Hand-over note: 7-inch FPV racing quadcopter

I spent Saturday with a racing league that wants a ready-built drone, flown through video goggles. Its members build their own and lose race days to repairs. We would make 3,000 a year.

What they need:

- Class rule: propellers no larger than 178 mm.
- It travels without its battery in a box 450 mm wide, 420 mm long and 90 mm high, propellers on and free to turn.
- No more than 700 g without battery.
- Full thrust at least six times take-off weight, in bursts of five seconds.
- The pilot sets the camera anywhere from level to 50 degrees up, with hand tools, and it stays there.
- If the nose flies into a flat panel, the lens must not touch first.
- The video antenna's head stays 40 mm or more from frame and propellers.
- Pilots land on the belly, often tail first and up to 25 degrees nose-up. The propellers must not touch flat ground.
- A broken arm is changed at the field with hand tools, with no soldering and without lifting the electronics.
- Dry weather, 0 to 35 °C, dust and cut grass.

What it must fit, because members own the spares:

- Six-cell battery, 25.2 V full, 600 g, with an XT60 plug. The pilot brings the battery and strap.
- Motors with four M3 holes on a 19 mm circle and a 5 mm shaft.
- Flight electronics on a 30.5 x 30.5 mm M3 pattern, video transmitter on 20 x 20 mm M3.
- Camera 19 mm wide with an M2 thread in each side.

We have what any small drone maker can call on: moulding, machining, casting, printing, sheet and composite cutting, extrusion, turning, metal forming, finishing, circuit board assembly, and the usual catalogues for hardware, motors and radio gear.

## Design

**What the numbers ask for**

I plan on 610 g for the craft. With the 600 g battery it weighs 1.21 kg, or 11.9 N, so six times that is 71 N, or 18 N a motor. I choose a bought 2807 motor of 1,300 rpm/V, from which I expect 25 N at 46 A for five seconds and about 14 A in lasting flight. The frame is sized for 25 N at each motor.

At full thrust the battery presses on whatever carries it with 100 N x 0.6 / 1.21 = 50 N. I design for 55 N.

**Propellers first, then the frame around them**

The class allows 178 mm and I use 176 mm. A 127 mm propeller would make a smaller craft, but ideal hover power goes with one over the diameter, so it would need 39% more for the same weight.

The motors stand 230 mm apart across and 199 mm apart lengthwise, a diagonal of 304 mm. Front and rear tips pass 23 mm apart, and the discs clear the body by 10 mm in plan. A square layout of the same diagonal would leave only 5 to 6 mm at the nose.

**Arms that come off alone**

A one-piece cross is stiff and has few screws, but one broken arm scraps the whole plate and everything must come off it. I use four separate arms, their roots squeezed between a 3 mm base plate and a 2 mm clamp plate.

Two M3 screws hold each root. The inner one ends in a standoff, the outer one in a nut pressed into the clamp plate. The electronics' screw also passes the root, so the root has an open fork there. To change an arm, the pilot unscrews the motor, peels off the lead cover, takes out the two root screws and eases the stack screw. The arm slides outward; the boards and soldered leads stay.

One arm shape serves all four corners, two of them turned over.

**Arm material**

The arm is 15 x 5 mm and leaves the plates about 112 mm from the motor. The root stress is 25 x 112 / (15 x 5² / 6) = 45 MPa. The arm alone bends 25 x 112³ / (3 x 71,700 x 156) = 1.0 mm in 7075-T6. With the give of the plates I estimate 1.8 mm, to be tested. Phenolic laminate, about a tenth as stiff, would bend some 10 mm.

Carbon laminate is the real rival. An arm has 2,670 mm² of face, so it weighs 37 g in 7075 and about 21 g in carbon. That is 65 g over the craft. The mass limit holds without it, so I take the metal, which has the same strength in every direction around the fork and holes. At about 500 MPa yield, the margin over flight loads is there for crashes.

**A body that radio passes through**

The plates are phenolic laminate. It insulates, which matters with a capacitor 0.85 mm above the clamp plate, and it does not screen the receiver, whose whip antenna starts inside the body, as carbon would. The price is that it cracks sooner in a crash. That stays open: crash tests must show whether the base plate has to change to glass-epoxy, which passes radio too.

Standoffs set 24 mm between base and top plate. The speed controller sits lowest, near the motor leads, with the flight controller above it. Both ride on silicone grommets, which keep vibration from the gyro. The 25 mm stack screws end 1 mm below the level of the top plate's underside.

The battery lies on the 3 mm top plate, so its screws are countersunk. Between the middle standoffs, 73 mm apart, at least 9.8 mm of rib and rail remains across the lattice. With the load spread evenly, the stress is (55 x 73 / 8) / (9.8 x 3² / 6) = 34 MPa, against about 100 MPa for the laminate in bending.

**Camera and nose**

Two 2.5 mm side plates stand in slots of base and top plate, with the camera between them on its M2 screws. Eased, it tilts; tightened, the plates squeeze the case. The lens meets the base plate at 28 degrees down and the top plate at 77 degrees up. The side plates' front edges run in an arc 16 mm from the pivot, about 0.5 mm outside the 15.4 mm that the lens's rim sweeps. With the camera 30 degrees up, a plain point with the same lead would let the lens touch first beyond 25 degrees nose-down.

Seen from the rim of the glass, these edges lie 7.2 mm aside and 2.7 mm ahead, which is 69 degrees off the axis. The camera I buy has a picture 120 degrees wide and doesn't show them; one wider than 138 degrees would.

**Antenna and tail**

The antenna is 103 mm long, so upright it would break the 90 mm height by itself. Raked 29.5 degrees above level, it tops out at 80 mm. A soft holder on the rear standoffs grips its foot.

Tail first, a craft without a skid would roll back on its arm tips and touch its propellers at about 22 degrees. The tail guard therefore reaches 135 mm behind centre and raises that to about 33 degrees.

**How the pieces are made**

- Plates and arms are routed from flat sheet, holes in the same set-up. Each has one thickness, and inside corners are rounded for the cutter. The arms are tumbled and anodised.
- Propellers and tail guard are moulded in glass-filled nylon, with draft and cored thick spots. Each hand of propeller needs its own tool, which makes 6,000 a year.
- The antenna holder is moulded in TPU and drawn along the antenna's axis.
- Lead covers are cut from an extruded PVC sleeve.
- Standoffs are turned in aluminium and tapped M3 at both ends.
- The two circuit boards are our own, assembled by machine.

Motors, camera, transmitter, receiver, antenna, capacitor, plug and fasteners are bought. The motor screws are M3 x 8: through the 5 mm arm they enter the 3.5 mm motor foot by 3 mm and stay clear of the coils.

**Order of assembly**

1. Press the nuts into the clamp plate. Lay arms and clamp plate on the base; fit the root screws and short standoffs.
2. Add guards, long standoffs and stack screws.
3. Screw on the motors, thread each cover over its leads and tape it down.
4. Fit the speed controller with its capacitor, solder the leads and tie the battery leads to a standoff. Add the flight controller.
5. Fit receiver, transmitter, holder and antenna.
6. Stand the camera in with its side plates, close the top plate, and fit the propellers last.

**Check against the brief**

- Propellers: met, 176 mm of 178.
- Box: met, 406 x 376 x 80 mm over the turning discs and antenna, in 450 x 420 x 90.
- Mass: met, about 610 g of 700. Another 20 g of wiring would still pass.
- Thrust: to be tested. 100 N would be 8.4 times take-off weight.
- Camera range: met, 28 degrees down to 77 up, for level to 50. Holding is to be tested; I estimate that it slips at about 29 N on the lens.
- Lens behind the nose: met as drawn. The side plates lead the lens at every tilt, by 0.5 mm from level to 40 degrees nose-down and by 0.3 mm at 55. Steeper than that, the battery touches first: one 35 mm high that starts 40 mm ahead of the craft's centre leads the lens by about 5 mm at 55 degrees, and by more beyond. The M2 holes' play takes up to 0.1 mm of the plates' lead, so the bought lens needs a length tolerance within the 0.2 mm left. A branch can pass between the plates.
- Antenna head: met, over 45 mm from frame and propellers, for 40.
- Tail-first landing: met with the skid unbent, about 33 degrees on flat ground for 25. A bend of 9 mm at its tip would use that up; the landing shock has to be worked out, and the 2.5 mm tongue thickened if it bends so far.
- Arm change: met. Motor and root screws come out and the stack screw is eased, all with a 2 mm hex key.
- Members' spares: met on all the listed patterns: motor 19 mm and 5 mm shaft, electronics 30.5 and 20 mm, camera 19 mm, XT60.
- Dust and heat: nothing is sealed, and propeller wash cools the boards. Against dust and cut grass they need a coat of insulating lacquer, which isn't specified yet. I estimate 70 °C on the speed controller at 14 A a motor, to be tested.

Weak spots, all still open:

- The 60 A plug carries 56 A in lasting flight but 184 A in a burst, and the motor circuit has no fuse. Bursts must stay short, so the flight controller, which as yet only watches volts and amperes, must be set to end them at five seconds and then hold the current to 60 A while the plug cools. How long that takes, a test of the plug's heat over repeated bursts must show; the 56 A is to be tested too, as my estimate lies only 4 A under the limit.
- The loose battery lead could reach the right rear propeller if the pilot forgets to tuck it under the strap. The body needs a fixed holder for the plug that also confines the battery's own lead, so that neither lead can reach a disc. The members' battery leads must still reach the plug, and their lengths have to be checked.
- An arm's two screws are 11 mm apart, so a sideways blow at the motor loads them about tenfold. The plates' holes would give way before the arm does, so the screws must move further apart.
- The craft stands on four guard screw heads, which will wear. The guards must become thick enough to sink them.

The model that follows still lacks the plug's holder. I hold back its release for that and the other open points, and until the test of the plug's heat has set the cooling time.

design.py (build123d, millimetres) builds the pieces and their assembly, and ends with product, the parts list, where each made piece names the folder of its shop programs. Its other words: bodies: what moves as one, the first standing still; joins: how the copies of a body hold; joints: a tree, each at 0 in the pose drawn; holds_by: the pair that keeps a setting, or hand, or load; stops: copies that meet at the end of a range; cables: drawn only; order: each copy with the way it comes from, and how far; show: about six seconds of the product at work; in_place: wound, tied or threaded where it sits; carries: the load of its use; yearly: how many are made in a year; spec: the ratings, loads, sizes and flows of such a product. Part 1 of 2:

FILE: design.py
"""FPV quadcopter, 7-inch class. The nose points to -y, so +x is the craft's left."""
from math import cos, pi, radians, sin, tan

from build123d import *


GUARD_T, BASE_T, ARM_T, CLAMP_T, TOP_T, SIDE_T = 2.5, 3, 5, 2, 3, 2.5
CORNER_R = 1.5
M2_CLEAR, M3_CLEAR, M3_CORE = 2.2, 3.2, 2.5
M3_HEAD_D, M3_HEAD_H = 5.7, 1.65  # ISO 7380
M3_SINK_D = 6.72  # ISO 10642
SPOT_D, SPOT_DEPTH = 6.5, 1  # sinks the stack screws' heads, so that two threads stand through their lock nuts
PRESS_NUT_HOLE, PRESS_NUT_D, PRESS_NUT_H = 4.2, 5.6, 1.5  # M3 broaching nut
POST_D, LONG_POST = 5, 24
POST_THREAD = 8  # M3 at both ends
SHORT_POST = LONG_POST - ARM_T - CLAMP_T

GUARD_Z = M3_HEAD_H
BASE_Z = GUARD_Z + GUARD_T
ARM_Z = BASE_Z + BASE_T
CLAMP_Z = ARM_Z + ARM_T
DECK_Z = CLAMP_Z + CLAMP_T
TOP_Z = ARM_Z + LONG_POST


def pair(x, y):
    return [(x, y), (-x, y)]


def four(x, y):
    return pair(x, y) + pair(x, -y)


MOTOR_X, MOTOR_Y = 115, 99.5
STACK = 30.5  # the 30.5 x 30.5 flight stack pattern
VTX_Y, VTX_PITCH = 65, 20  # the 20 x 20 transmitter pattern
NOSE_POSTS, MID_POSTS, TAIL_POSTS = pair(16.2, -68.5), four(10.3, 36.7), pair(9.7, 90)
ARM_BOLTS = four(20, 31)
STACK_BOLTS = four(STACK / 2, STACK / 2)
VTX_BOLTS = [(x, VTX_Y + y) for x, y in four(VTX_PITCH / 2, VTX_PITCH / 2)]
# The battery plug's pigtail is tied high on the right rear middle standoff. It reaches 60 over the top plate, and flies under the battery's strap
PLUG_W, PLUG_L, PLUG_H, PLUG_CHAMFER, PLUG_PITCH = 15.5, 16, 8, 2.5, 7.2  # XT60
PLUG_AT = (-19, 112)  # unplugged, it droops to the floor beside the tail
LEAD_D = 4  # two leads of 12 AWG pass the standoff one above the other
TIE_POST, TIE_Z, TIE_W, TIE_T, TIE_HEAD = MID_POSTS[1], 23, 2.5, 1, (3.6, 5, 4.7)
TIE_SLANT, TIE_SPAN = 45, 10  # the loop crosses this length of the leads

# The +x halves of the outlines, from the nose back; a third number is the corner's radius
NOSE = [(6.5, -84.5, 4), (10.5, -89, 2.5), (16.5, -82, 25), (20, -75, 15), (21, -67, 5), (16.5, -62)]
WAIST = [(25.5, 27), (20.5, 15), (18.5, 7)]
MIDDLE = [(x, -y) for x, y in WAIST] + WAIST[::-1]
TAIL = [(17, 79), (14, 94.5)]
BASE_EDGE = [*NOSE, (16.5, -42), (25, -34.5), *MIDDLE, (25, 34.5), (15.5, 43), (15.5, 74), *TAIL]
CLAMP_EDGE = [(15, -42.5), (25, -34.5), *MIDDLE, (25, 34.5), (15, 42.5)]
TAIL_EDGE = [*TAIL, (6.7, 99), (6.7, 132.5, 2), (4, 135, 2)]
TOP_EDGE = [(3.5, -71, 7), (7.5, -73.5, 7), (10.5, -81), (21.2, -70.5, 4.5), (21.2, -66, 4.5), (15.3, -61), (15.3, -32), (13.8, -29), (13.8, 29),
            (15.5, 36), (15.5, 42, 4), (11.5, 47, 6), (10.3, 73, 6), (14.5, 80, 4), (14.3, 94.7, 3.5)]
LATTICE_Y, LATTICE_BAY, LATTICE_ANGLE, RIB = 1.3, 32, 41, 2.2
LATTICE_EDGE = [(3.5, -36), (10, -29), (10, 29), (3.5, 36)]
REAR_WINDOW = [(3.5, 41.5), (7.2, 46), (5.6, 68)]
NOSE_VENT = (0, -77)

# The tail guard is a moulded skid: its tongue rises over a slotted ramp to a block
SKID_T, SKID_RAMP, SKID_BREAK, SKID_DRAFT = 5, (126, 129), 0.3, 1
SKID_SLOTS, SKID_SLOT = pair(2.8, 125), (3.8, 9, 1)
SKID_CORE_Y, SKID_CORE = 132.2, (7, 1.8)  # cores the block from below

# Arm, along x with the motor at the origin
ARM_ANGLE, ARM_W = 34.5, 15
ARM_PAD = [(-13, ARM_W / 2), (-7, 13.5), (0, 9.5), (7, 13.5), (13, 9.5), (26.5, 3)]
ARM_WINDOW = [(12, -3.6), (24, 0), (12, 3.6)]
ARM_ROOT = [(23, 22), (19.5, 11), (14.5, 7.5), (1.5, 22), (5.5, 41)]  # on the frame's axes
FORK_L, FORK_R = 8, 1  # with its two screws out, an arm slides off the eased stack screw
ARM_NECK = (-111, -107)  # where its front and rear edges meet the root
ARM_R = 3.5
COVER_W, COVER_H = 10, 5  # three leads abreast slide through a bore that is extruded 0.5 under size
COVER_WALL, COVER_FROM, COVER_L = 1, -107, 84  # a flat sleeve
COVER_HOLE_D, COVER_HOLE_AT = 2.5, 3.5

# Motor 2807: four M3 holes on a 19 mm circle, M5 shaft
BELL_D, BELL_FROM, BELL_TO, BELL_CAP_T, SEAT_D, SEAT_Z = 34, 4, 15.5, 2.8, 13, 20
STATOR_D, STATOR_H, BEARING_TUBE_D = 28, 7, 11
MOTOR_PCD, MOTOR_FOOT, SHAFT_D, STUD = 19, 3.5, 5, 15
BATTERY_VOLTS = 25.2  # six cells; the battery and its strap are the pilot's own
# The motors' circuit has no fuse: the flight controller watches the battery's volts and amperes, and the plug is the switch
CRUISE_AMPS, MOTOR_AMPS, THRUST = 14, 46, 25  # one motor: lasting current, and amperes and newtons for five seconds
NUT_FLANGE_D, NUT_FLANGE_T, NUT_AF, NUT_CORNER_R, NUT_H = 13, 1.6, 9, 3, 7.2  # a domed cap, for a 9 mm socket
NUT_DOME_Z, NUT_RIM_D, NUT_INSERT_D = 4.2, 7, 6.4  # the rim is rolled over the nylon insert

# Propeller 7 x 4, three blades
HUB_D, HUB_H, HUB_R, HUB_DRAFT, BORE_D = 16.5, 8, 0.6, 1, 5.03  # the bore is reamed for the M5 shaft
PITCH, STEEPEST, BLADE_Z, EDGE_T = 102, 0.5, 4, 0.6
BLADE = [  # radius, leading edge, trailing edge, thickness
    (5, 4.5, -4, 3.2), (12, 7.2, -5.8, 2.9), (20, 9.3, -6.9, 2.5), (28, 10.5, -7, 2.2), (36, 11.6, -6.6, 2), (44, 12.6, -5.7, 1.8),
    (52, 13.1, -4.5, 1.7), (60, 12.7, -3.2, 1.6), (68, 11.4, -2.2, 1.5), (76, 9.2, -1.8, 1.4), (83, 5.6, -2, 1.3), (88, 1.2, -2.3, 1.2)]
CORE_D, CORE_PCD, CORE_DEPTH = 2.4, 10.6, 6  # cores the hub under the nut
ROTORS = {"front left": (1, -1, 29.5), "front right": (-1, -1, 33), "rear left": (1, 1, 92.5), "rear right": (-1, 1, 86)}  # side, end, blade angle

# Camera, 19 mm micro size, and its side plates (y, height over the base)
CAMERA_W, CAMERA_FRONT, CAMERA_BACK, LENS_D, LENS_L = 19, 4, 6, 14, 14
CAMERA_Y, CAMERA_H, CAMERA_TILT = -75.5, 12.5, 30
TILT_DOWN, TILT_UP = -57.8, 46.7  # the lens meets the base plate and the top plate
CAMERA_BIGHT = (-10, -51, 13)  # its lead hangs slack behind it, and follows the tilt to both stops
CAMERA_THREAD, WASHER_T = 4, 0.3  # M2 brass inserts, and ISO 7089 washers
SHOULDER = 0.05  # each shoulder stands this proud of the standoffs, so that the nose screws clamp the side plates
SIDE_LOW, SIDE_HIGH = -SHOULDER, LONG_POST + SHOULDER
# The front edge is an arc round the camera's pivot, 0.5 outside the sweep of the lens
SIDE_EDGE = [(-61.5, SIDE_LOW), (-61.5, SIDE_HIGH), (-86.7, SIDE_HIGH), (-91.5, 18.3, 16), (-91.5, 10.8, 1.2), (-80, 9.5, 3), (-85.5, SIDE_LOW)]
SIDE_X = (CAMERA_W + SIDE_T) / 2
TOP_TAB, BASE_TAB = (-68.3, 4.5), (-76, 7)  # middle, length
TAB_H, TAB_PLAY, RELIEF_D, SLOT_RELIEF_D = 2.8, 0.2, 2, 1.3

# Boards
PCB_T, PCB_HOLE, PCB_R = 1.6, 4, 3  # holes for the stack grommets
ESC_W, ESC_FRONT, ESC_REAR, ESC_EARS, FC_W = 45, 21.5, 24, 26.5, 38
ESC_EDGE = [(ESC_W / 2, -ESC_FRONT, PCB_R), (ESC_W / 2, ESC_REAR, PCB_R), (16, ESC_REAR), (13.5, ESC_EARS), (6, ESC_EARS, 1), (6, ESC_REAR, 1)]  # ears
FC_EDGE = [(FC_W / 2, -FC_W / 2, PCB_R), (FC_W / 2, FC_W / 2, PCB_R)]
GROMMET_D, GROMMET_THIN, GROMMET_THICK = 6, 1, 2.1
ESC_Z = DECK_Z + PRESS_NUT_H + GROMMET_THIN
FC_Z = ESC_Z + PCB_T + 2 * GROMMET_THICK
PHASE_X, PHASE_YS, PHASE_HOLE = 20.3, (2, 6, 10), 1.5  # motor pads, for 18 AWG
PHASE_PADS = [point for y in PHASE_YS for point in four(PHASE_X, y)]
BATTERY_PADS, BATTERY_HOLE = pair(-10, 23), 3.2  # plus and minus, for 12 AWG, behind the flight controller's edge
CAP_PADS, CAP_HOLE = pair(-2.5, 22), 1
VTX_PADS, VTX_HOLE = [(-PHASE_X, 21), (-PHASE_X, 18.5)], 1  # the transmitter's supply, plus and minus, for 24 AWG
CAP_D, CAP_L, CAP_Z = 10, 20, 20
FC_SOCKETS = {"stack": (-4.3, -15.6), "camera": (6.3, -15.6), "video": (5, 15.6), "radio": (-5, 15.6)}
ESC_SOCKET = (-4.3, -18.1)
VTX_SPACER, VTX_L, VTX_GAP = 5, 36, 5
VTX_Z = ARM_Z + VTX_SPACER
RECEIVER, WHIP_D, WHIP_L, WHIP_ANGLE = (11, 18, 3), 1.8, 56, 33

# Antenna and its holder
ANTENNA_RAKE, ANTENNA_Z, ANTENNA_FOOT_D = 29.5, 20.3, 6
ANTENNA_SEAT, ANTENNA_L, COAX_HOLE = 7, 103, 3.4  # its foot stands on a shoulder in the holder
BOOT_GROOVES = (15.5, 17.5, 19.5)
HOLDER_H, HOLDER_COLLAR = LONG_POST, 3.5  # trapped between base and top plate
HOLDER_FOOT, HOLDER_NECK, HOLDER_HEAD = (5, 5), (3.4, 10.5), (5.3, 13.5)  # a sleeve's radius and height, up to the step on its back
HOLDER_WEB, HOLDER_WEB_Z, HOLDER_RISE = 3, 3, tan(radians(ANTENNA_RAKE + 3))  # undersides rise 3 degrees more than the antenna, for draft
CUP_D, CUP_DEPTH, CUP_WALL = 11.5, 3.7, 1.8  # the round opening that leads the cable to the antenna
HOLDER_GRIP, HOLDER_RINGS, HOLDER_RING_H = 0.3, (9.5, 12), 0.2  # the bores are tight, and two rings bite the antenna
HOLDER_BOSS_D, HOLDER_BOSS_L, HOLDER_LEAD_IN = 9.6, 15, 0.5
HOLDER_Z = TOP_Z - HOLDER_H

STANDING = (Align.CENTER, Align.CENTER, Align.MIN)
ARM_PLACE = Pos(MOTOR_X, MOTOR_Y) * Rot(Z=ARM_ANGLE)


def rounded(corners, radius=CORNER_R):
    with BuildSketch() as shape:
        Polygon(*[corner[:2] for corner in corners], align=None)
        for x, y, *own in corners:
            fillet(shape.vertices().sort_by_distance((x, y, 0))[0], own[0] if own else radius)
    return shape.sketch


def outline(half):
    """A shape that is symmetric about the y axis."""
    return rounded([*half, *[(-x, *rest) for x, *rest in reversed(half)]])


def holes(points, d):
    with BuildSketch() as shape:
        with Locations(*points):
            Circle(d / 2)
    return shape.sketch


def tab_slots(tab):
    width, length, inset = SIDE_T + TAB_PLAY, tab[1] + TAB_PLAY, 0.7 * SLOT_RELIEF_D
    with BuildSketch() as slots, Locations(*pair(SIDE_X, tab[0])):
        Rectangle(width, length)
        with GridLocations(width - inset, length - inset, 2, 2):
            Circle(SLOT_RELIEF_D / 2)  # clears the tab's corners
    return slots.sketch


def make_base_plate():
    with BuildPart() as plate:
        with BuildSketch():
            add(outline(BASE_EDGE))
            add(holes(NOSE_POSTS + MID_POSTS + TAIL_POSTS + ARM_BOLTS + STACK_BOLTS + VTX_BOLTS, M3_CLEAR), mode=Mode.SUBTRACT)
            add(tab_slots(BASE_TAB), mode=Mode.SUBTRACT)
            add(holes([NOSE_VENT], 6), mode=Mode.SUBTRACT)
            add(holes(pair(10, -58.5), 4.2), mode=Mode.SUBTRACT)
            with Locations(*pair(7, -48)):
                SlotOverall(11, 8, rotation=90, mode=Mode.SUBTRACT)
            RectangleRounded(20, 16, 4, mode=Mode.SUBTRACT)  # air to the speed controller
        extrude(amount=BASE_T)
        extrude(holes(STACK_BOLTS, SPOT_D), SPOT_DEPTH, mode=Mode.SUBTRACT)
    return plate.part


def make_clamp_plate():
    with BuildPart() as plate:
        with BuildSketch():
            add(outline(CLAMP_EDGE))
            add(holes(MID_POSTS, M3_CLEAR), mode=Mode.SUBTRACT)
            add(holes(ARM_BOLTS + STACK_BOLTS, PRESS_NUT_HOLE), mode=Mode.SUBTRACT)
            RectangleRounded(20, 16, 4, mode=Mode.SUBTRACT)
        extrude(amount=CLAMP_T)
    return plate.part


def make_nose_guard():
    with BuildPart() as plate:
        with BuildSketch():
            add(outline(NOSE))
            add(holes(NOSE_POSTS, M3_CLEAR), mode=Mode.SUBTRACT)
            add(holes([NOSE_VENT], 6), mode=Mode.SUBTRACT)
        extrude(amount=GUARD_T)
    return plate.part


def make_tail_guard():
    start, (foot, crest) = TAIL[0][1] - 1, SKID_RAMP
    with BuildPart() as skid:
        with BuildSketch():
            add(outline(TAIL_EDGE))
        extrude(amount=SKID_T)
        draft(skid.faces().sort_by(Axis.Z)[1:-1], Plane.XY, SKID_DRAFT)
        with BuildSketch(Plane.YZ) as step:
            Polygon((start, GUARD_T), (foot, GUARD_T), (crest, SKID_T), (start, SKID_T), align=None)
            fillet(step.vertices().sort_by_distance((foot, GUARD_T, 0))[0], CORNER_R)
        extrude(amount=TAIL[0][0], both=True, mode=Mode.SUBTRACT)
        chamfer(skid.edges().group_by(Axis.Z)[-1].filter_by(lambda e: e.center().Y > crest + 0.1), SKID_BREAK)
        with BuildSketch(), Locations(*SKID_SLOTS):
            RectangleRounded(*SKID_SLOT)
        extrude(amount=SKID_T, taper=-SKID_DRAFT, mode=Mode.SUBTRACT)
        with BuildSketch(), Locations((0, SKID_CORE_Y)):
            SlotOverall(*SKID_CORE)
        extrude(amount=SKID_T - GUARD_T, taper=SKID_DRAFT, mode=Mode.SUBTRACT)
        fillet(skid.edges(Select.LAST).group_by(Axis.Z)[-1], 2 * SKID_BREAK)
        extrude(holes(TAIL_POSTS, M3_CLEAR), GUARD_T, mode=Mode.SUBTRACT)
    return skid.part


def make_top_plate():
    with BuildSketch() as lattice:
        add(outline(LATTICE_EDGE))
        Rectangle(RIB, 3 * LATTICE_BAY, mode=Mode.SUBTRACT)
        Rectangle(LATTICE_BAY, RIB, mode=Mode.SUBTRACT)
        with GridLocations(0, LATTICE_BAY, 1, 2):
            for angle in (LATTICE_ANGLE, -LATTICE_ANGLE):
                Rectangle(RIB, 1.2 * LATTICE_BAY, rotation=angle, mode=Mode.SUBTRACT)
        offset(amount=-0.85, kind=Kind.INTERSECTION)
        offset(amount=0.85)  # the cutter's radius in the corners
    with BuildPart() as plate:
        with BuildSketch():
            add(outline(TOP_EDGE))
            with Locations((0, LATTICE_Y)):
                add(lattice.sketch, mode=Mode.SUBTRACT)
            add(outline(REAR_WINDOW), mode=Mode.SUBTRACT)
            add(tab_slots(TOP_TAB), mode=Mode.SUBTRACT)
            with Locations(*pair(5.1, -63)):
                SlotOverall(9, 5.6, rotation=90, mode=Mode.SUBTRACT)
            SlotArc(ThreePointArc((-6.2, -43), (0, -42.3), (6.2, -43), mode=Mode.PRIVATE), 3.6, mode=Mode.SUBTRACT)
            with Locations((0, -52)), GridLocations(22.4, 6, 2, 4):
                Circle(M3_CLEAR / 2, mode=Mode.SUBTRACT)
            add(holes([(0, 77.5)], 8), mode=Mode.SUBTRACT)
            add(holes(pair(6.8, 77.5), M3_CLEAR), mode=Mode.SUBTRACT)
            add(holes(pair(3, 88), 4.2), mode=Mode.SUBTRACT)
            add(holes(pair(11, 83), 1.6), mode=Mode.SUBTRACT)
        extrude(amount=TOP_T)
        with Locations(*[(x, y, TOP_T) for x, y in NOSE_POSTS + MID_POSTS + TAIL_POSTS]):
            CounterSinkHole(M3_CLEAR / 2, M3_SINK_D / 2, counter_sink_angle=90)
    return plate.part


def on_arm(point):
    return (ARM_PLACE.inverse() * Pos(*point)).position


def make_arm():
    edge = [(ARM_NECK[1], -ARM_W / 2), *[(x, -y) for x, y in ARM_PAD], *ARM_PAD[::-1], (ARM_NECK[0], ARM_W / 2)]
    with BuildPart() as arm:
        with BuildSketch() as shape:
            Polygon(*edge, *[on_arm(p) for p in reversed(ARM_ROOT)], align=None)
            fillet(shape.vertices(), ARM_R)
            fork = on_arm(STACK_BOLTS[0])
            with Locations(fork - (FORK_L / 2, 0)):
                SlotCenterToCenter(FORK_L, M3_CLEAR, mode=Mode.SUBTRACT)
            fillet([v for v in shape.vertices() if v.X < fork.X - 1 and abs(v.Y - fork.Y) < M3_CLEAR / 2 + 0.01], FORK_R)
            add(holes([on_arm(p[0]) for p in (MID_POSTS, ARM_BOLTS)], M3_CLEAR), mode=Mode.SUBTRACT)
            with PolarLocations(MOTOR_PCD / 2, 4, 45):
                Circle(M3_CLEAR / 2, mode=Mode.SUBTRACT)
            Circle(3.5, mode=Mode.SUBTRACT)  # clears the shaft's end
            with BuildSketch(mode=Mode.SUBTRACT) as window:
                Polygon(*ARM_WINDOW, align=None)
                fillet(window.vertices(), 1.3)
        extrude(amount=ARM_T)
    return arm.part


def make_side_plate():
    with BuildPart() as plate:
        with BuildSketch():
            add(rounded(SIDE_EDGE))
            for (y, length), level in ((TOP_TAB, SIDE_HIGH), (BASE_TAB, SIDE_LOW)):
                with Locations((y, level)):
                    RectangleRounded(length, 2 * TAB_H, 0.5)
                with Locations((y, level)), GridLocations(length + RELIEF_D, 0, 2, 1):
                    Circle(RELIEF_D / 2, mode=Mode.SUBTRACT)  # lets the shoulder seat
            add(holes([(CAMERA_Y, CAMERA_H)], M2_CLEAR), mode=Mode.SUBTRACT)
            add(holes([(-72, 4.5)], M3_CLEAR), mode=Mode.SUBTRACT)
        extrude(amount=SIDE_T)
    return plate.part


def make_standoff(length):
    with BuildPart() as post:
        Cylinder(POST_D / 2, length, align=STANDING)
        chamfer(post.edges().filter_by(GeomType.CIRCLE), 0.2)
        Hole(M3_CORE / 2)
        with Locations(Plane.YX, Plane.XY.offset(length)):
            Hole(1.5, POST_THREAD)
    return post.part


def make_wire_cover():
    with BuildPart() as cover:
        with BuildSketch(Plane.YZ), Locations((0, COVER_H / 2)):
            RectangleRounded(COVER_W, COVER_H, 0.8)
            Rectangle(COVER_W - 2 * COVER_WALL, COVER_H - 2 * COVER_WALL, mode=Mode.SUBTRACT)
        extrude(amount=COVER_L)
        with Locations((COVER_HOLE_AT, 0, COVER_H)):
            Hole(COVER_HOLE_D / 2, COVER_H / 2)
    return cover.part


def chord(row, hand, share):
    """The point of the pitch surface that lies this share of the way from the trailing to the leading edge."""
    r, lead, trail, _ = row
    y = trail + share * (lead - trail)
    return Vector(r, hand * y, BLADE_Z + y * min(PITCH / (2 * pi * r), STEEPEST))


def blade_section(row, hand):
    """An aerofoil with a flat face below, a round back above and a land at each edge."""
    land = Vector(0, 0, EDGE_T / 2)
    back = [chord(row, hand, s) + land + Vector(0, 0, (row[3] - EDGE_T) * rise) for s, rise in ((0, 0), (0.3, 0.7), (0.62, 1), (0.88, 0.65), (1, 0))]
    with BuildLine() as section:
        Spline(*back)
        Polyline(back[-1], chord(row, hand, 1) - land, chord(row, hand, 0) - land, back[0])
    return Face(section.wire())


def make_propeller(hand):
    """hand: 1 turns anticlockwise seen from above, -1 clockwise."""
    with BuildPart() as blade:
        loft([blade_section(row, hand) for row in BLADE])
    with BuildPart() as propeller:
        with BuildSketch(Plane.XY.offset(HUB_H)):
            Circle(HUB_D / 2)
        extrude(amount=-HUB_H, taper=HUB_DRAFT)
        fillet(propeller.edges().sort_by(Axis.Z)[-1], HUB_R)
        with PolarLocations(0, 3):
            add(blade.part)
        Hole(BORE_D / 2)
        with BuildSketch(Plane.XY.offset(HUB_H)), PolarLocations(CORE_PCD / 2, 6, 30):
            Circle(CORE_D / 2)
        extrude(amount=-CORE_DEPTH, taper=HUB_DRAFT, mode=Mode.SUBTRACT)
    return propeller.part


ANTENNA_PLANE = Plane((0, 0, ANTENNA_Z - HOLDER_Z), x_dir=(1, 0, 0), z_dir=(0, cos(radians(ANTENNA_RAKE)), sin(radians(ANTENNA_RAKE))))


def holder_band(reach):
    """What lies between the sleeves' feet and their collars, from the front to this far behind the standoffs' axes."""
    neck, collar, far = HOLDER_NECK[1], HOLDER_H - HOLDER_COLLAR, 2 * TAIL_POSTS[0][0]
    with BuildPart() as band:
        with BuildSketch(Plane.YZ):
            Polygon((reach, neck + reach * HOLDER_RISE), (reach, collar), (-far, collar), (-far, neck - far * HOLDER_RISE), align=None)
        extrude(amount=far, both=True)
    return band.part

def holder_body():
    """The holder before its bores: two waisted sleeves, open in front, a stepped wall behind their axes, and a raked cup that ends in a boss."""
    span, cup, boss, (back, step) = 2 * TAIL_POSTS[0][0], CUP_D / 2 + CUP_WALL, HOLDER_BOSS_D / 2, HOLDER_HEAD
    with BuildPart() as sleeve:
        with BuildSketch(Plane.XZ):
            with BuildLine():
                Polyline(HOLDER_NECK, HOLDER_HEAD, (back, HOLDER_H), (0, HOLDER_H), (0, 0), (HOLDER_FOOT[0], 0), HOLDER_FOOT)
                TangentArc(HOLDER_FOOT, HOLDER_NECK, tangent=(0, 1))
            make_face()
        revolve(axis=Axis.Z)
    with BuildPart() as body:
        add(ANTENNA_PLANE * turned((0, -5), (cup + 0.2, -5), (cup - 0.2, CUP_DEPTH + 1), (boss, ANTENNA_SEAT + 1), (boss - 0.5, HOLDER_BOSS_L), (0, HOLDER_BOSS_L)))
        split(bisect_by=Plane.XZ, keep=Keep.BOTTOM)
        with GridLocations(span, 0, 2, 1):
            add(sleeve.part)
        with BuildSketch(Plane.YZ):
            Polygon((0, HOLDER_WEB_Z), (HOLDER_WEB, HOLDER_WEB_Z + HOLDER_WEB * HOLDER_RISE), (HOLDER_WEB, step - (back - HOLDER_WEB) * HOLDER_RISE),
                    HOLDER_HEAD, (back, HOLDER_H), (0, HOLDER_H), align=None)
        extrude(amount=span / 2, both=True)
        add(holder_band(0), mode=Mode.SUBTRACT)
    return body.part


def holder_post_rooms():
    """Each post lies between a wall behind its middle, and a foot and a collar before its ends. Gives the bores, and the room that opens back."""
    bore = POST_D - HOLDER_GRIP
    with BuildPart() as bores, GridLocations(2 * TAIL_POSTS[0][0], 0, 2, 1):
        Cylinder(bore / 2, HOLDER_H, align=STANDING)
    with BuildPart() as back:
        add(bores.part)
        with GridLocations(2 * TAIL_POSTS[0][0], 0, 2, 1):  # the windows behind feet and collars let the mould draw along the antenna
            Box(bore, 2 * POST_D, HOLDER_H, align=(Align.CENTER, Align.MIN, Align.MIN))
        add(holder_band(2 * POST_D), mode=Mode.SUBTRACT)
    return bores.part, back.part


def holder_antenna_rooms():
    """The cup with the cable's hole, which opens forward, and the antenna's socket, which opens back."""
    r, cup, coax = (ANTENNA_FOOT_D - HOLDER_GRIP) / 2, CUP_D / 2, COAX_HOLE / 2
    rings = [point for z in HOLDER_RINGS for point in ((r, z - 0.8), (r - HOLDER_RING_H, z), (r, z + 0.8))]
    mouth = [(r, HOLDER_BOSS_L - 2 * HOLDER_LEAD_IN), (r + HOLDER_LEAD_IN, HOLDER_BOSS_L), (0, HOLDER_BOSS_L)]
    return [ANTENNA_PLANE * turned((0, -10), (cup + 0.4, -10), (cup - 0.2, CUP_DEPTH), (coax, ANTENNA_SEAT - 1.5), (coax, ANTENNA_SEAT), (0, ANTENNA_SEAT)),
            ANTENNA_PLANE * turned((0, ANTENNA_SEAT), (r, ANTENNA_SEAT), *rings, *mouth)]


def make_antenna_holder():
    with BuildPart() as holder:
        add(holder_body())
        for room in (*holder_post_rooms(), *holder_antenna_rooms()):
            add(room, mode=Mode.SUBTRACT)
    return holder.part


def make_board(edge, drilled=()):
    with BuildPart() as board:
        with BuildSketch():
            add(outline(edge))
            for points, d in ((STACK_BOLTS, PCB_HOLE), *drilled):
                add(holes(points, d), mode=Mode.SUBTRACT)
        extrude(amount=PCB_T)
    return board.part


def make_speed_controller():
    return make_board(ESC_EDGE, [(CAP_PADS, CAP_HOLE), (BATTERY_PADS, BATTERY_HOLE), (PHASE_PADS, PHASE_HOLE), (VTX_PADS, VTX_HOLE)])


def make_flight_controller():
    return make_board(FC_EDGE)


# Bought parts

def turned(*profile):
    with BuildPart() as part:
        with BuildSketch(Plane.XZ):
            Polygon(*profile, align=None)
        revolve(axis=Axis.Z)
    return part.part


def make_screw(head, d, length, key, top):
    with BuildPart() as screw:
        add(turned((0, -length), (d / 2 - 0.3, -length), (d / 2, 0.3 - length), *head, (0, top)))
        with BuildSketch(Plane.XY.offset(top)):
            RegularPolygon(key / 2, 6, major_radius=False)
        extrude(amount=-1.1, mode=Mode.SUBTRACT)
    return screw.part


def make_button_screw(length):
    r = M3_HEAD_D / 2
    return make_screw([(1.5, 0), (r, 0), (r, 0.3), (2.5, 0.9), (1.9, 1.4), (1.3, M3_HEAD_H)], 3, length, 2, M3_HEAD_H)


def make_top_screw():
    return make_screw([(1.5, 1.5 - M3_SINK_D / 2), (M3_SINK_D / 2, 0)], 3, 8, 2, 0)


def make_camera_screw():
    return make_screw([(1, 0), (1.9, 0), (1.9, 1.8), (1.7, 2)], 2, 6, 1.5, 2)


def make_camera_washer():
    return turned((M2_CLEAR / 2, 0), (2.5, 0), (2.5, WASHER_T), (M2_CLEAR / 2, WASHER_T))


def make_lock_nut(d, flats, height):
    with BuildPart() as nut:
        with BuildSketch():
            RegularPolygon(flats / 2, 6, major_radius=False)
        extrude(amount=0.65 * height)
        Cylinder(flats / 2 - 0.05, height, align=STANDING)
        fillet(nut.edges().group_by(Axis.Z)[-1], 0.15 * d)
        Hole(d / 2)
    return nut.part


def make_propeller_nut():
    with BuildPart() as nut:
        with BuildSketch(Plane.XZ):
            with BuildLine():
                Polyline((NUT_RIM_D / 2, NUT_H), (0, NUT_H), (0, 0), (NUT_AF / 2 + 0.3, 0), (NUT_AF / 2 + 0.3, NUT_DOME_Z))
                EllipticalCenterArc((NUT_RIM_D / 2, NUT_DOME_Z), NUT_AF / 2 + 0.3 - NUT_RIM_D / 2, NUT_H - NUT_DOME_Z, arc_size=90)
            make_face()
        revolve(axis=Axis.Z)
        with BuildSketch() as hexagon:
            RegularPolygon(NUT_AF / 2, 6, major_radius=False)
            fillet(hexagon.vertices(), NUT_CORNER_R)
        extrude(amount=NUT_H, mode=Mode.INTERSECT)
        Cylinder(NUT_FLANGE_D / 2, NUT_FLANGE_T, align=STANDING)
        fillet([e for e in nut.edges() if abs(e.center().Z - NUT_FLANGE_T) < 0.01], 0.7)
        with Locations((0, 0, NUT_H)):
            CounterBoreHole(SHAFT_D / 2, NUT_INSERT_D / 2, 0.3)
    return nut.part


def make_press_nut():
    shank, r, h = PRESS_NUT_HOLE / 2 + 0.04, PRESS_NUT_D / 2, PRESS_NUT_H  # the shank's knurl, 4.7 across, is drawn plain
    return turned((1.5, -h), (shank, -h), (shank, 0), (r, 0), (r, h), (1.5, h))


def make_grommet():
    r, neck, top = GROMMET_D / 2, PCB_HOLE / 2, PCB_T + GROMMET_THICK
    return turned((1.5, -GROMMET_THIN), (r, -GROMMET_THIN), (r, 0), (neck, 0), (neck, PCB_T), (r, PCB_T), (r, top), (1.5, top))


def make_spacer():
    return turned((M3_CLEAR / 2, 0), (3, 0), (3, VTX_SPACER), (M3_CLEAR / 2, VTX_SPACER))


def make_motor_base():
    with BuildPart() as base:
        with BuildSketch():
            Circle(8)
            for angle in (45, -45):
                SlotCenterToCenter(MOTOR_PCD, 6, rotation=angle)
            with PolarLocations(MOTOR_PCD / 2, 4, 45):
                Circle(1.5, mode=Mode.SUBTRACT)
        extrude(amount=MOTOR_FOOT)
        Cylinder(BEARING_TUBE_D / 2, BELL_TO + 0.5, align=STANDING)
        Hole(SHAFT_D / 2 + 0.05)
    return base.part


def make_motor_windings():
    middle = (BELL_FROM + BELL_TO) / 2 - 0.3
    with BuildPart() as coil:
        with Locations((10.3, 0, middle)):
            Box(6, 3.7, STATOR_H + 3.6)
        fillet(coil.edges().filter_by(Axis.X), 1.6)
    with BuildPart() as stator:
        with Locations((0, 0, middle)):
            Cylinder(STATOR_D / 2, STATOR_H)
        with PolarLocations(0, 12):
            add(coil.part)
        Hole(BEARING_TUBE_D / 2)
    return stator.part


def make_motor_bell():
    r, inner, seat, bore = BELL_D / 2, STATOR_D / 2 + 0.25, SEAT_D / 2, SHAFT_D / 2
    with BuildPart() as bell:
        add(turned((inner, BELL_FROM), (r - 0.4, BELL_FROM), (r, BELL_FROM + 0.4), (r, BELL_TO - 0.4), (r - 0.4, BELL_TO), (r - 1.5, BELL_TO),
                   (seat, SEAT_Z - 1.5), (seat, SEAT_Z), (bore, SEAT_Z), (bore, SEAT_Z - BELL_CAP_T), (seat, SEAT_Z - BELL_CAP_T), (inner, BELL_TO - 0.6)))
        with BuildSketch(Plane.XY.offset(SEAT_Z)) as windows:
            with PolarLocations(0, 6):
                Polygon((8, -1.9), (14.2, -4.4), (14.2, 4.4), (8, 1.9), align=None)
            fillet(windows.vertices(), 1)
            with PolarLocations(12.3, 6, 30):
                SlotOverall(5, 1.8)
        extrude(amount=BELL_TO - 1.5 - SEAT_Z, mode=Mode.SUBTRACT)
    return bell.part


def make_motor_shaft():
    r, top = SHAFT_D / 2, SEAT_Z + STUD
    collar = SEAT_Z - BELL_CAP_T
    return turned((0, 0.5), (r, 0.5), (r, collar - 1), (r + 1.5, collar - 1), (r + 1.5, collar), (r, collar), (r, top - 0.3), (r - 0.3, top), (0.8, top), (0, top - 0.8))


def make_camera_case():
    """Along z, with the pivot on the x axis."""
    with BuildPart() as case:
        with BuildSketch(Plane.XY.offset(-CAMERA_BACK)):
            RectangleRounded(CAMERA_W, CAMERA_W, 2)
        extrude(amount=CAMERA_BACK + CAMERA_FRONT)
        add(turned((0, 0), (6, 0), (6, LENS_L - 5), (0, LENS_L - 5)))
        with Locations(Plane.YZ.offset(CAMERA_W / 2), Plane.ZY.offset(CAMERA_W / 2)):
            Hole(1, CAMERA_THREAD)
    return case.part


def make_camera_lens():
    r, z = LENS_D / 2, LENS_L
    return turned((0, z - 5), (r, z - 5), (r, z - 0.5), (r - 0.5, z), (5.3, z), (4.8, z - 0.8), (2.6, z - 1.2), (2.3, z - 0.7), (1.3, z - 0.3), (0, z - 0.2))


def make_transmitter_boards():
    with BuildPart() as boards:
        with BuildSketch():
            RectangleRounded(32, VTX_L, 2)
        with BuildSketch(Plane.XY.offset(PCB_T + VTX_GAP)), Locations((0, -2)):
            RectangleRounded(26, VTX_L, 2)
        extrude(amount=PCB_T)
        with Locations((0, -2, 2 * PCB_T + VTX_GAP)), GridLocations(22, VTX_L - 3, 2, 2):
            Cone(1.3, 0.9, 0.8, align=STANDING)  # the upper deck's screw heads
        with GridLocations(VTX_PITCH, VTX_PITCH, 2, 2):
            Cylinder(2.3, PCB_T + VTX_GAP, align=STANDING)
            Cylinder(1.5, PCB_T + VTX_GAP, align=STANDING, mode=Mode.SUBTRACT)
    return boards.part


def make_transmitter_heat_sink():
    with BuildPart() as sink:
        with BuildSketch(Plane.XY.offset(PCB_T)):
            RectangleRounded(28, VTX_L - 2, 2)
            with GridLocations(VTX_PITCH, VTX_PITCH, 2, 2):
                Circle(2.3, mode=Mode.SUBTRACT)
        extrude(amount=VTX_GAP)
    return sink.part


def make_transmitter_shield():
    with BuildPart() as shield:
        with Locations((0, 0, 2 * PCB_T + VTX_GAP)):
            with Locations((3, -12.5)):
                Box(18, 9, 7, align=STANDING)
            with Locations((3, 0.5)):
                Box(18, 18, 1, align=STANDING)
            with Locations((7, 5.5)):
                Box(8, 8, 3.5, align=STANDING)
    return shield.part


def make_receiver():
    with BuildPart() as receiver:
        Box(*RECEIVER, align=STANDING)
        with Locations(Pos(1 - RECEIVER[0] / 2, 0, RECEIVER[2] / 2) * Rot(Z=-WHIP_ANGLE) * Rot(Y=-90)):
            Cylinder(WHIP_D / 2, WHIP_L, align=STANDING)
    return receiver.part


def make_antenna():
    foot = ANTENNA_FOOT_D / 2
    with BuildPart() as antenna:
        add(turned((0, 0), (foot, 0), (foot, 10), (2.5, 15), (2.1, 21), (1.7, 21.5), (1.7, 85.5), (2.5, 86.5), (2.5, 90.5), (7, 91.5), (7, ANTENNA_L), (0, ANTENNA_L)))
        for z in BOOT_GROOVES:
            add(turned((1.9, z), (foot, z - 0.4), (foot, z + 0.4)), mode=Mode.SUBTRACT)
        fillet([e for e in antenna.edges().filter_by(GeomType.CIRCLE) if e.radius > 6], 1.5)
    return antenna.part


def make_capacitor():
    """Its end is bonded to the speed controller's edge, so that it floats with the board, clear of the frame."""
    with BuildPart() as capacitor:
        with Locations(Plane.ZX.offset(ESC_REAR) * Pos(CAP_Z, 0)):
            Cylinder(CAP_D / 2, CAP_L, align=STANDING)
        fillet(capacitor.edges().filter_by(GeomType.CIRCLE), 0.6)
        for x, y in CAP_PADS:
            with BuildLine():
                FilletPolyline((x, ESC_REAR + 1, CAP_Z), (x, y, CAP_Z), (x, y, ESC_Z - 0.3), radius=1)
            with BuildSketch(Plane.XY.offset(ESC_Z - 0.3)), Locations((x, y)):
                Circle(0.4)
            sweep()
    return capacitor.part


def make_battery_plug():
    """As on every XT60, plus is the pin at the flat side (-x), and minus the pin at the chamfered side (+x)."""
    with BuildPart() as plug:
        Box(PLUG_W, PLUG_L, PLUG_H, align=STANDING)
        chamfer(plug.edges().filter_by(Axis.Y).group_by(Axis.X)[-1], PLUG_CHAMFER)
        with BuildSketch(Plane.XZ.offset(PLUG_L / 2)), Locations((-0.3, PLUG_H / 2)):
            SlotOverall(PLUG_W - 2.5, PLUG_H - 2)
            with GridLocations(PLUG_PITCH, 0, 2, 1):
                Circle(1.75, mode=Mode.SUBTRACT)
        extrude(amount=-7.5, mode=Mode.SUBTRACT)
    return plug.part


def make_cable_tie():
    """Drawn tight aslant round a standoff, on the z axis, and both battery leads, with the tail cut flush."""
    r, slant = POST_D / 2, Rot(X=TIE_SLANT)
    with BuildSketch() as bundle:
        Circle(r)
        with Locations((-r - LEAD_D / 2, 0)):
            SlotOverall(TIE_SPAN, LEAD_D, rotation=90)
        make_hull()
    with BuildPart() as tie:
        with BuildSketch():
            add(bundle.sketch)
            offset(amount=TIE_T)
            add(bundle.sketch, mode=Mode.SUBTRACT)
        extrude(amount=TIE_SPAN, both=True)
        with Locations(slant):
            Box(3 * TIE_SPAN, 3 * TIE_SPAN, TIE_W, mode=Mode.INTERSECT)
        with Locations(slant * Pos(-r - LEAD_D - TIE_HEAD[0] / 2)):
            Box(*TIE_HEAD)
    return tie.part


def arm_place(side, end):
    """On top of an arm, under its motor, with x pointing outward along the arm."""
    return Pos(side * MOTOR_X, end * MOTOR_Y, CLAMP_Z) * Rot(Z=end * (90 - side * (90 - ARM_ANGLE)))


def below(points, z):
    return [Pos(x, y, z) * Rot(X=180) for x, y in points]


def above(points, z):
    return [Pos(x, y, z) for x, y in points]


ARMS = [arm_place(side, end) for side, end, _ in ROTORS.values()]
HANDS = [side * end for side, end, _ in ROTORS.values()]
BELLS = [Pos(side * MOTOR_X, end * MOTOR_Y, CLAMP_Z) * Rot(Z=angle) for side, end, angle in ROTORS.values()]
CAMERA = Pos(0, CAMERA_Y, ARM_Z + CAMERA_H) * Rot(X=90 - CAMERA_TILT)
PIVOTS = [CAMERA * Rot(Y=turn) * Pos(Z=CAMERA_W / 2 + SIDE_T) for turn in (90, -90)]
HOLDER = Pos(0, TAIL_POSTS[0][1], HOLDER_Z)
VTX = Pos(0, VTX_Y, VTX_Z)
PLUG = Pos(*PLUG_AT) * Rot(Z=180)
ANTENNA = HOLDER * ANTENNA_PLANE.offset(ANTENNA_SEAT).location

if __name__ == "__main__":
    arm, cover, side_plate = make_arm(), make_wire_cover(), make_side_plate()
    long_post, short_post = make_standoff(LONG_POST), make_standoff(SHORT_POST)
    base, windings, bell, shaft = make_motor_base(), make_motor_windings(), make_motor_bell(), make_motor_shaft()
    propeller = {hand: make_propeller(hand) for hand in (1, -1)}
    screw = {length: make_button_screw(length) for length in (8, 12, 16, 25)}
    top_screw, camera_screw, press_nut, grommet, spacer = make_top_screw(), make_camera_screw(), make_press_nut(), make_grommet(), make_spacer()
    stack_nut, propeller_nut = make_lock_nut(3, 5.5, 4), make_propeller_nut()
    assembly = Compound(children=[
        Pos(Z=BASE_Z) * make_base_plate(),  # Base plate-1
        *[at * (Pos(Z=-ARM_T) if hand > 0 else Rot(X=180)) * arm for at, hand in zip(ARMS, HANDS)],  # Arm
        Pos(Z=CLAMP_Z) * make_clamp_plate(),  # Clamp plate-1
        Pos(Z=GUARD_Z) * make_nose_guard(),  # Nose guard-1
        Pos(Z=GUARD_Z) * make_tail_guard(),  # Tail guard-1
        Pos(Z=TOP_Z) * make_top_plate(),  # Top plate-1
        *[Plane.YZ.offset(x - SIDE_T / 2).location * Pos(Y=ARM_Z) * side_plate for x in (SIDE_X, -SIDE_X)],  # Side plate
        *[at * short_post for at in above(MID_POSTS, DECK_Z)],  # Short standoff
        *[at * long_post for at in above(NOSE_POSTS + TAIL_POSTS, ARM_Z)],  # Long standoff
        *[at * press_nut for at in above(ARM_BOLTS + STACK_BOLTS, DECK_Z)],  # Press nut
        *[at * screw[12] for at in below(ARM_BOLTS, BASE_Z)],  # Arm screw
        *[at * screw[16] for at in below(MID_POSTS, BASE_Z)],  # Root screw
        *[at * screw[12] for at in below(NOSE_POSTS + TAIL_POSTS, GUARD_Z)],  # Guard screw
        *[at * top_screw for at in above(NOSE_POSTS + MID_POSTS + TAIL_POSTS, TOP_Z + TOP_T)],  # Top screw
        *[at * Pos(COVER_FROM) * cover for at in ARMS],  # Wire cover
        *[at * base for at in ARMS],  # Motor base
        *[at * windings for at in ARMS],  # Motor windings
        *[at * bell for at in BELLS],  # Motor bell
        *[at * shaft for at in BELLS],  # Motor shaft
        *[at * Pos(Z=-ARM_T) * hole * Rot(X=180) * screw[8] for at in ARMS for hole in PolarLocations(MOTOR_PCD / 2, 4, 45)],  # Motor screw
        *[at * Pos(Z=SEAT_Z) * propeller[1] for at, hand in zip(BELLS, HANDS) if hand > 0],  # Propeller CCW
        *[at * Pos(Z=SEAT_Z) * propeller[-1] for at, hand in zip(BELLS, HANDS) if hand < 0],  # Propeller CW
        *[at * Pos(Z=SEAT_Z + HUB_H) * propeller_nut for at in BELLS],  # Propeller nut
        *[at * screw[25] for at in below(STACK_BOLTS, BASE_Z + SPOT_DEPTH)],  # Stack screw
        Pos(Z=ESC_Z) * make_speed_controller(),  # Speed controller-1
        Pos(Z=FC_Z) * make_flight_controller(),  # Flight controller-1
        *[at * grommet for at in above(STACK_BOLTS, ESC_Z) + below(STACK_BOLTS, FC_Z + PCB_T)],  # Grommet
        *[at * stack_nut for at in above(STACK_BOLTS, FC_Z + PCB_T + GROMMET_THIN)],  # Stack nut
        make_capacitor(),  # Capacitor-1
        PLUG * make_battery_plug(),  # Battery plug-1
        Pos(*TIE_POST, TIE_Z) * make_cable_tie(),  # Cable tie-1
        CAMERA * make_camera_case(),  # Camera case-1
        CAMERA * make_camera_lens(),  # Camera lens-1
        *[at * make_camera_washer() for at in PIVOTS],  # Camera washer
        *[at * Pos(Z=WASHER_T) * camera_screw for at in PIVOTS],  # Camera screw
        Pos(0, VTX_Y, ARM_Z) * make_receiver(),  # Receiver-1
        *[at * spacer for at in above(VTX_BOLTS, ARM_Z)],  # Spacer
        VTX * make_transmitter_boards(),  # Transmitter boards-1
        VTX * make_transmitter_heat_sink(),  # Transmitter heat sink-1
        VTX * make_transmitter_shield(),  # Transmitter shield-1
        *[at * screw[12] for at in below(VTX_BOLTS, BASE_Z)],  # Transmitter screw
        HOLDER * make_antenna_holder(),  # Antenna holder-1
        ANTENNA * make_antenna(),  # Antenna-1
    ])


def copies(name, count):
    return [f"{name}-{k + 1}" for k in range(count)]


def thread(male, d, pitch, start, end):
    return {"male": male, "d": d, "pitch": pitch, "from": list(start), "to": list(end)}


def post_threads(length):
    return [thread(False, 3, 0.5, (0, 0, z), (0, 0, z + POST_THREAD)) for z in (0, length - POST_THREAD)]


def made(folder, material, finish, **more):
    return {"folder": folder, "material": material, "finish": finish, **more}


def bought(name, material, finish, grams, **more):
    return {"bought": name, "material": material, "finish": finish, "grams": grams, **more}


def black_screw(name):
    return {"bought": f"{name} with nylon thread lock patch", "finish": "blackened steel"}


def cable(d, finish, *points):
    """points: (place, direction), or (body, place, direction) off the frame."""
    return {"d": d, "finish": finish, "through": [[*(["frame"] if len(p) == 2 else []), *p] for p in points]}

def motor_lead(at, side, end, k):
    """From the windings, through the cover, to a pad of the speed controller."""
    def spot(x, z):
        return list((at * Pos(x, side * end * 2.25 * (k - 1), z)).position)
    inward = list((at * Pos(-1, 0)).position - at.position)
    return cable(2.2, "black rubber", (spot(-7.5, 2), inward), (spot(COVER_FROM + COVER_L, COVER_H / 2), inward), (spot(COVER_FROM, COVER_H / 2), inward),
                 (spot(COVER_FROM - 2 - 1.5 * k, 3.6 + 0.5 * k), [-0.4 * side, -end, 0.4]), ([side * (28 - 2.5 * k), end * 22, ESC_Z + PCB_T + 1.3], [0, -end, 0]),
                 ([side * PHASE_X, end * PHASE_YS[k], ESC_Z + PCB_T + 0.6], [-side, -end, -0.3]))


def battery_lead(k, finish):
    """Up from its pad, through the tie and back along the right side to the plug; the minus lead first passes over the capacitor."""
    (x, y), side = BATTERY_PADS[k], k - 0.5
    over = [([0, y + 5, CAP_Z + (CAP_D + LEAD_D) / 2], [-1, 0, 0]), ([-10, y + 6, 26], [-1, 0.4, -0.1])] if k else []
    tied = [([TIE_POST[0] - (POST_D + LEAD_D) / 2, TIE_POST[1] + along, TIE_Z + side * LEAD_D], BACK) for along in (-3, 3)]
    pin = PLUG * Pos(side * PLUG_PITCH, PLUG_L / 2, PLUG_H / 2)  # red plus to the flat side, black minus to the chamfered side
    return cable(LEAD_D, finish, ([x, y, ESC_Z + PCB_T], UP), *over, *tied, ([-21 - k * LEAD_D, 56, 16 + k], [-0.1, 1, -0.3]),
                 ([-21 - k * LEAD_D, 78, 12], [0.1, 1, -0.3]), (list(pin.position), BACK))


def transmitter_lead(k, finish):
    """From its pad on the speed controller, under the battery leads, to the transmitter's lower deck."""
    x, y = VTX_PADS[k]
    return cable(1.2, finish, ([x, y, ESC_Z + PCB_T], UP), ([x - 0.5 * k, 25, 19.5 + 1.2 * k], [0, 1, -0.2]), ([x + 1.3 * (1 - k), 37, 16], [0.3, 1, -0.1]),
                 ([-11 - 2 * k, VTX_Y - VTX_L / 2 + 0.5, VTX_Z + PCB_T + 0.5], [0.5, 1, -0.2]))


def socket(name):
    x, y = FC_SOCKETS[name]
    return [x, y * (FC_W / 2 - 0.5) / abs(y), FC_Z + PCB_T + 1.5], [0, y / abs(y), 0]


LAMINATE, ALLOY, CARBON = "phenolic laminate", "aluminium 7075-T6", "#38393b plastic"
MOTOR = "brushless outrunner motor 2807, 1300 KV, 25.2 V, shaft M5"
CAMERA_UNIT, VTX_UNIT = "FPV micro camera 19 mm, 5 V 0.5 W, picture 120 degrees wide", "video transmitter 5.8 GHz, 7 to 36 V, 20 x 20 mount"
PROPELLERS = ["Propeller CW-1", "Propeller CCW-1", "Propeller CCW-2", "Propeller CW-2"]
UP, DOWN, BACK = [0, 0, 1], [0, 0, -1], [0, 1, 0]
RAKE = list(ANTENNA_PLANE.z_dir)

product = {
    "name": "FPV quadcopter, 7-inch",
    "yearly": 3000,
    "pieces": {
        "Base plate": made("base_plate", LAMINATE, CARBON),
        "Arm": made("arm", ALLOY, "black anodised"),
        "Clamp plate": made("clamp_plate", LAMINATE, CARBON),
        "Nose guard": made("nose_guard", LAMINATE, CARBON),
        "Tail guard": made("tail_guard", "PA6-GF30", CARBON),
        "Top plate": made("top_plate", LAMINATE, CARBON),
        "Side plate": made("side_plate", LAMINATE, CARBON),
        "Short standoff": made("short_standoff", "aluminium 6061-T6", "black anodised", threads=post_threads(SHORT_POST)),
        "Long standoff": made("long_standoff", "aluminium 6061-T6", "black anodised", threads=post_threads(LONG_POST)),
        "Wire cover": made("wire_cover", "PVC", "#77787b plastic"),
        "Propeller CCW": made("propeller_ccw", "PA6-GF30", "#55565a plastic"),
        "Propeller CW": made("propeller_cw", "PA6-GF30", "#55565a plastic"),
        "Antenna holder": made("antenna_holder", "TPU", "#4a4b4f plastic"),
        "Speed controller": made("speed_controller", "FR4", "black plastic"),
        "Flight controller": made("flight_controller", "FR4", "black plastic"),
        "Motor base": bought(MOTOR, "aluminium 7075", "black anodised", 8, threads=[
            thread(False, 3, 0.5, at.position, (at * Pos(Z=MOTOR_FOOT)).position) for at in PolarLocations(MOTOR_PCD / 2, 4, 45)]),
        "Motor windings": bought(MOTOR, "copper on silicon steel", "copper", 25),
        "Motor bell": bought(MOTOR, "aluminium and steel", "#404144 paint", 21),
        "Motor shaft": bought(MOTOR, "stainless steel 420", "stainless steel", 5, threads=[thread(True, SHAFT_D, 0.8, (0, 0, SEAT_Z), (0, 0, SEAT_Z + STUD))]),
        "Propeller nut": bought("domed flanged propeller lock nut M5 with nylon insert, 9 across flats", "aluminium 7075", "black anodised", 1, threads=[thread(False, SHAFT_D, 0.8, (0, 0, 0), (0, 0, NUT_H))]),
        "Press nut": bought("knurled broaching nut M3 for laminates, hole 4.2", "steel", "zinc steel", 0.3, threads=[thread(False, 3, 0.5, (0, 0, -PRESS_NUT_H), (0, 0, PRESS_NUT_H))]),
        "Arm screw": black_screw("ISO7380 M3x12"),
        "Root screw": black_screw("ISO7380 M3x16"),
        "Guard screw": black_screw("ISO7380 M3x12"),
        "Top screw": black_screw("ISO10642 M3x8"),
        "Motor screw": black_screw("ISO7380 M3x8"),
        "Stack screw": black_screw("ISO7380 M3x25"),
        "Transmitter screw": black_screw("ISO7380 M3x12"),
        "Camera screw": black_screw("ISO4762 M2x6"),
        "Camera washer": {"bought": "ISO7089 M2", "finish": "blackened steel"},
        "Stack nut": {"bought": "ISO10511 M3", "finish": "blackened steel"},
        "Grommet": bought("flight stack grommet M3, for a 4 mm hole in 1.6 mm board", "silicone", "black rubber", 0.1),
        "Spacer": bought("round spacer M3 x 5, bore 3.2, outside 6, nylon", "PA6", "black plastic", 0.1),
        "Capacitor": bought("low-ESR electrolytic capacitor 1000 uF 35 V, 10 x 20", "aluminium", "black plastic", 3),
        "Battery plug": bought("XT60 plug, 60 A", "PA6", "#d9a921 plastic", 4),
        "Cable tie": bought("UV-stable black nylon tie, strap 2.5 wide, 80 N", "PA66", "black plastic", 0.3),
        "Camera case": bought(CAMERA_UNIT, "ABS", "black plastic", 5, threads=[
            thread(False, 2, 0.4, (s * CAMERA_W / 2, 0, 0), (s * (CAMERA_W / 2 - CAMERA_THREAD), 0, 0)) for s in (1, -1)]),
        "Camera lens": bought(CAMERA_UNIT, "glass", "#66676b plastic", 3),
        "Receiver": bought("radio receiver 2.4 GHz, sleeved, with stiff whip antenna, 5 V 0.3 W", "FR4", "black plastic", 2),
        "Transmitter boards": bought(VTX_UNIT, "FR4", "#cfc7a0 plastic", 9, threads=[
            thread(False, 3, 0.5, (x, y - VTX_Y, 0), (x, y - VTX_Y, PCB_T + VTX_GAP)) for x, y in VTX_BOLTS]),
        "Transmitter heat sink": bought(VTX_UNIT, "aluminium", "black anodised", 9),
        "Transmitter shield": bought(VTX_UNIT, "brass", "brass", 3),
        "Antenna": bought("video antenna 5.8 GHz, circularly polarised, 103 mm", "ABS", "#38393b plastic", 8),
    },
    "bodies": {
        "frame": ["Base plate-1"],
        **{name: [f"Motor bell-{k}", f"Motor shaft-{k}", f"Propeller nut-{k}", blades] for k, (name, blades) in enumerate(zip(ROTORS, PROPELLERS), 1)},
        "camera": ["Camera case-1", "Camera lens-1", *copies("Camera screw", 2)],
    },
    "joins": [
        *[[nut, "Clamp plate-1", "press"] for nut in copies("Press nut", 8)],
        *[[cover, arm, "glue"] for cover, arm in zip(copies("Wire cover", 4), copies("Arm", 4))],  # foam tape under the whole floor
        ["Capacitor-1", "Speed controller-1", "solder"],
        ["Capacitor-1", "Speed controller-1", "glue"],
        ["Cable tie-1", "Short standoff-2", "tie"],  # it binds both battery leads, and the plug hangs on these
        ["Receiver-1", "Base plate-1", "glue"],  # double-sided tape
        ["Antenna holder-1", "Long standoff-3", "press"],
        ["Antenna holder-1", "Long standoff-4", "press"],
        ["Antenna-1", "Antenna holder-1", "press"],
    ],
    "joints": [
        *[{"name": f"{name} motor", "type": "hinge", "on": "frame", "moves": name, "at": list(at.position), "axis": [0, 0, hand]}
          for name, at, hand in zip(ROTORS, BELLS, HANDS)],
        {"name": "tilt", "type": "hinge", "on": "frame", "moves": "camera", "at": list(CAMERA.position), "axis": [-1, 0, 0], "range": [TILT_DOWN, TILT_UP],
         "holds_by": ["Camera case-1", "Side plate-1"]},  # both screws clamp it; they are eased to set it
    ],
    "stops": [{"joint": "tilt", "at": at, "between": ["Camera lens-1", plate]} for at, plate in ((TILT_DOWN, "Base plate-1"), (TILT_UP, "Top plate-1"))],
    "cables": [
        *[motor_lead(at, side, end, k) for at, (side, end, _) in zip(ARMS, ROTORS.values()) for k in range(3)],
        battery_lead(0, "#a02018 rubber"),
        battery_lead(1, "black rubber"),
        transmitter_lead(0, "#a02018 rubber"),
        transmitter_lead(1, "black rubber"),
        # Each signal cable has three to ten cores, drawn as one strand
        cable(2, "#c9a27c rubber", socket("stack"), ([ESC_SOCKET[0], -27, FC_Z], DOWN), ([ESC_SOCKET[0], 0.5 - ESC_FRONT, ESC_Z + PCB_T + 1.5], [0, 1, 0])),
        cable(1.8, "black rubber", socket("camera"), ([4, -38, 24], [-0.4, -1, -0.3]), (list(CAMERA_BIGHT), [0, -1, 0]),
              ("camera", list((CAMERA * Pos(0, 5, -CAMERA_BACK)).position), [0, -1, 0.5])),
        cable(1.8, "black rubber", socket("video"), ([5, 27, 30.1], [0, 1, 0]), ([5, VTX_Y - VTX_L / 2, VTX_Z + 11], [0, 1, 0])),
        cable(1.8, "black rubber", socket("radio"), ([-4, 28, 30.1], [0, 1, 0]), ([-4, 39, 29], [0, 1, -0.4]), ([-6.5, 43.3, 23], DOWN), ([-6, 44.3, 12], [0, 0.4, -1]),
              ([0, VTX_Y - RECEIVER[1] / 2, ARM_Z + 1.5], [0, 1, 0])),
        cable(1.2, "black rubber", ([0, VTX_Y + 9.5, VTX_Z + 9], BACK), ([0, VTX_Y + VTX_L / 2, VTX_Z + 8.7], [0, 1, -0.2]),
              ([0, TAIL_POSTS[0][1], ANTENNA_Z], RAKE), (list(ANTENNA.position), RAKE)),
    ],
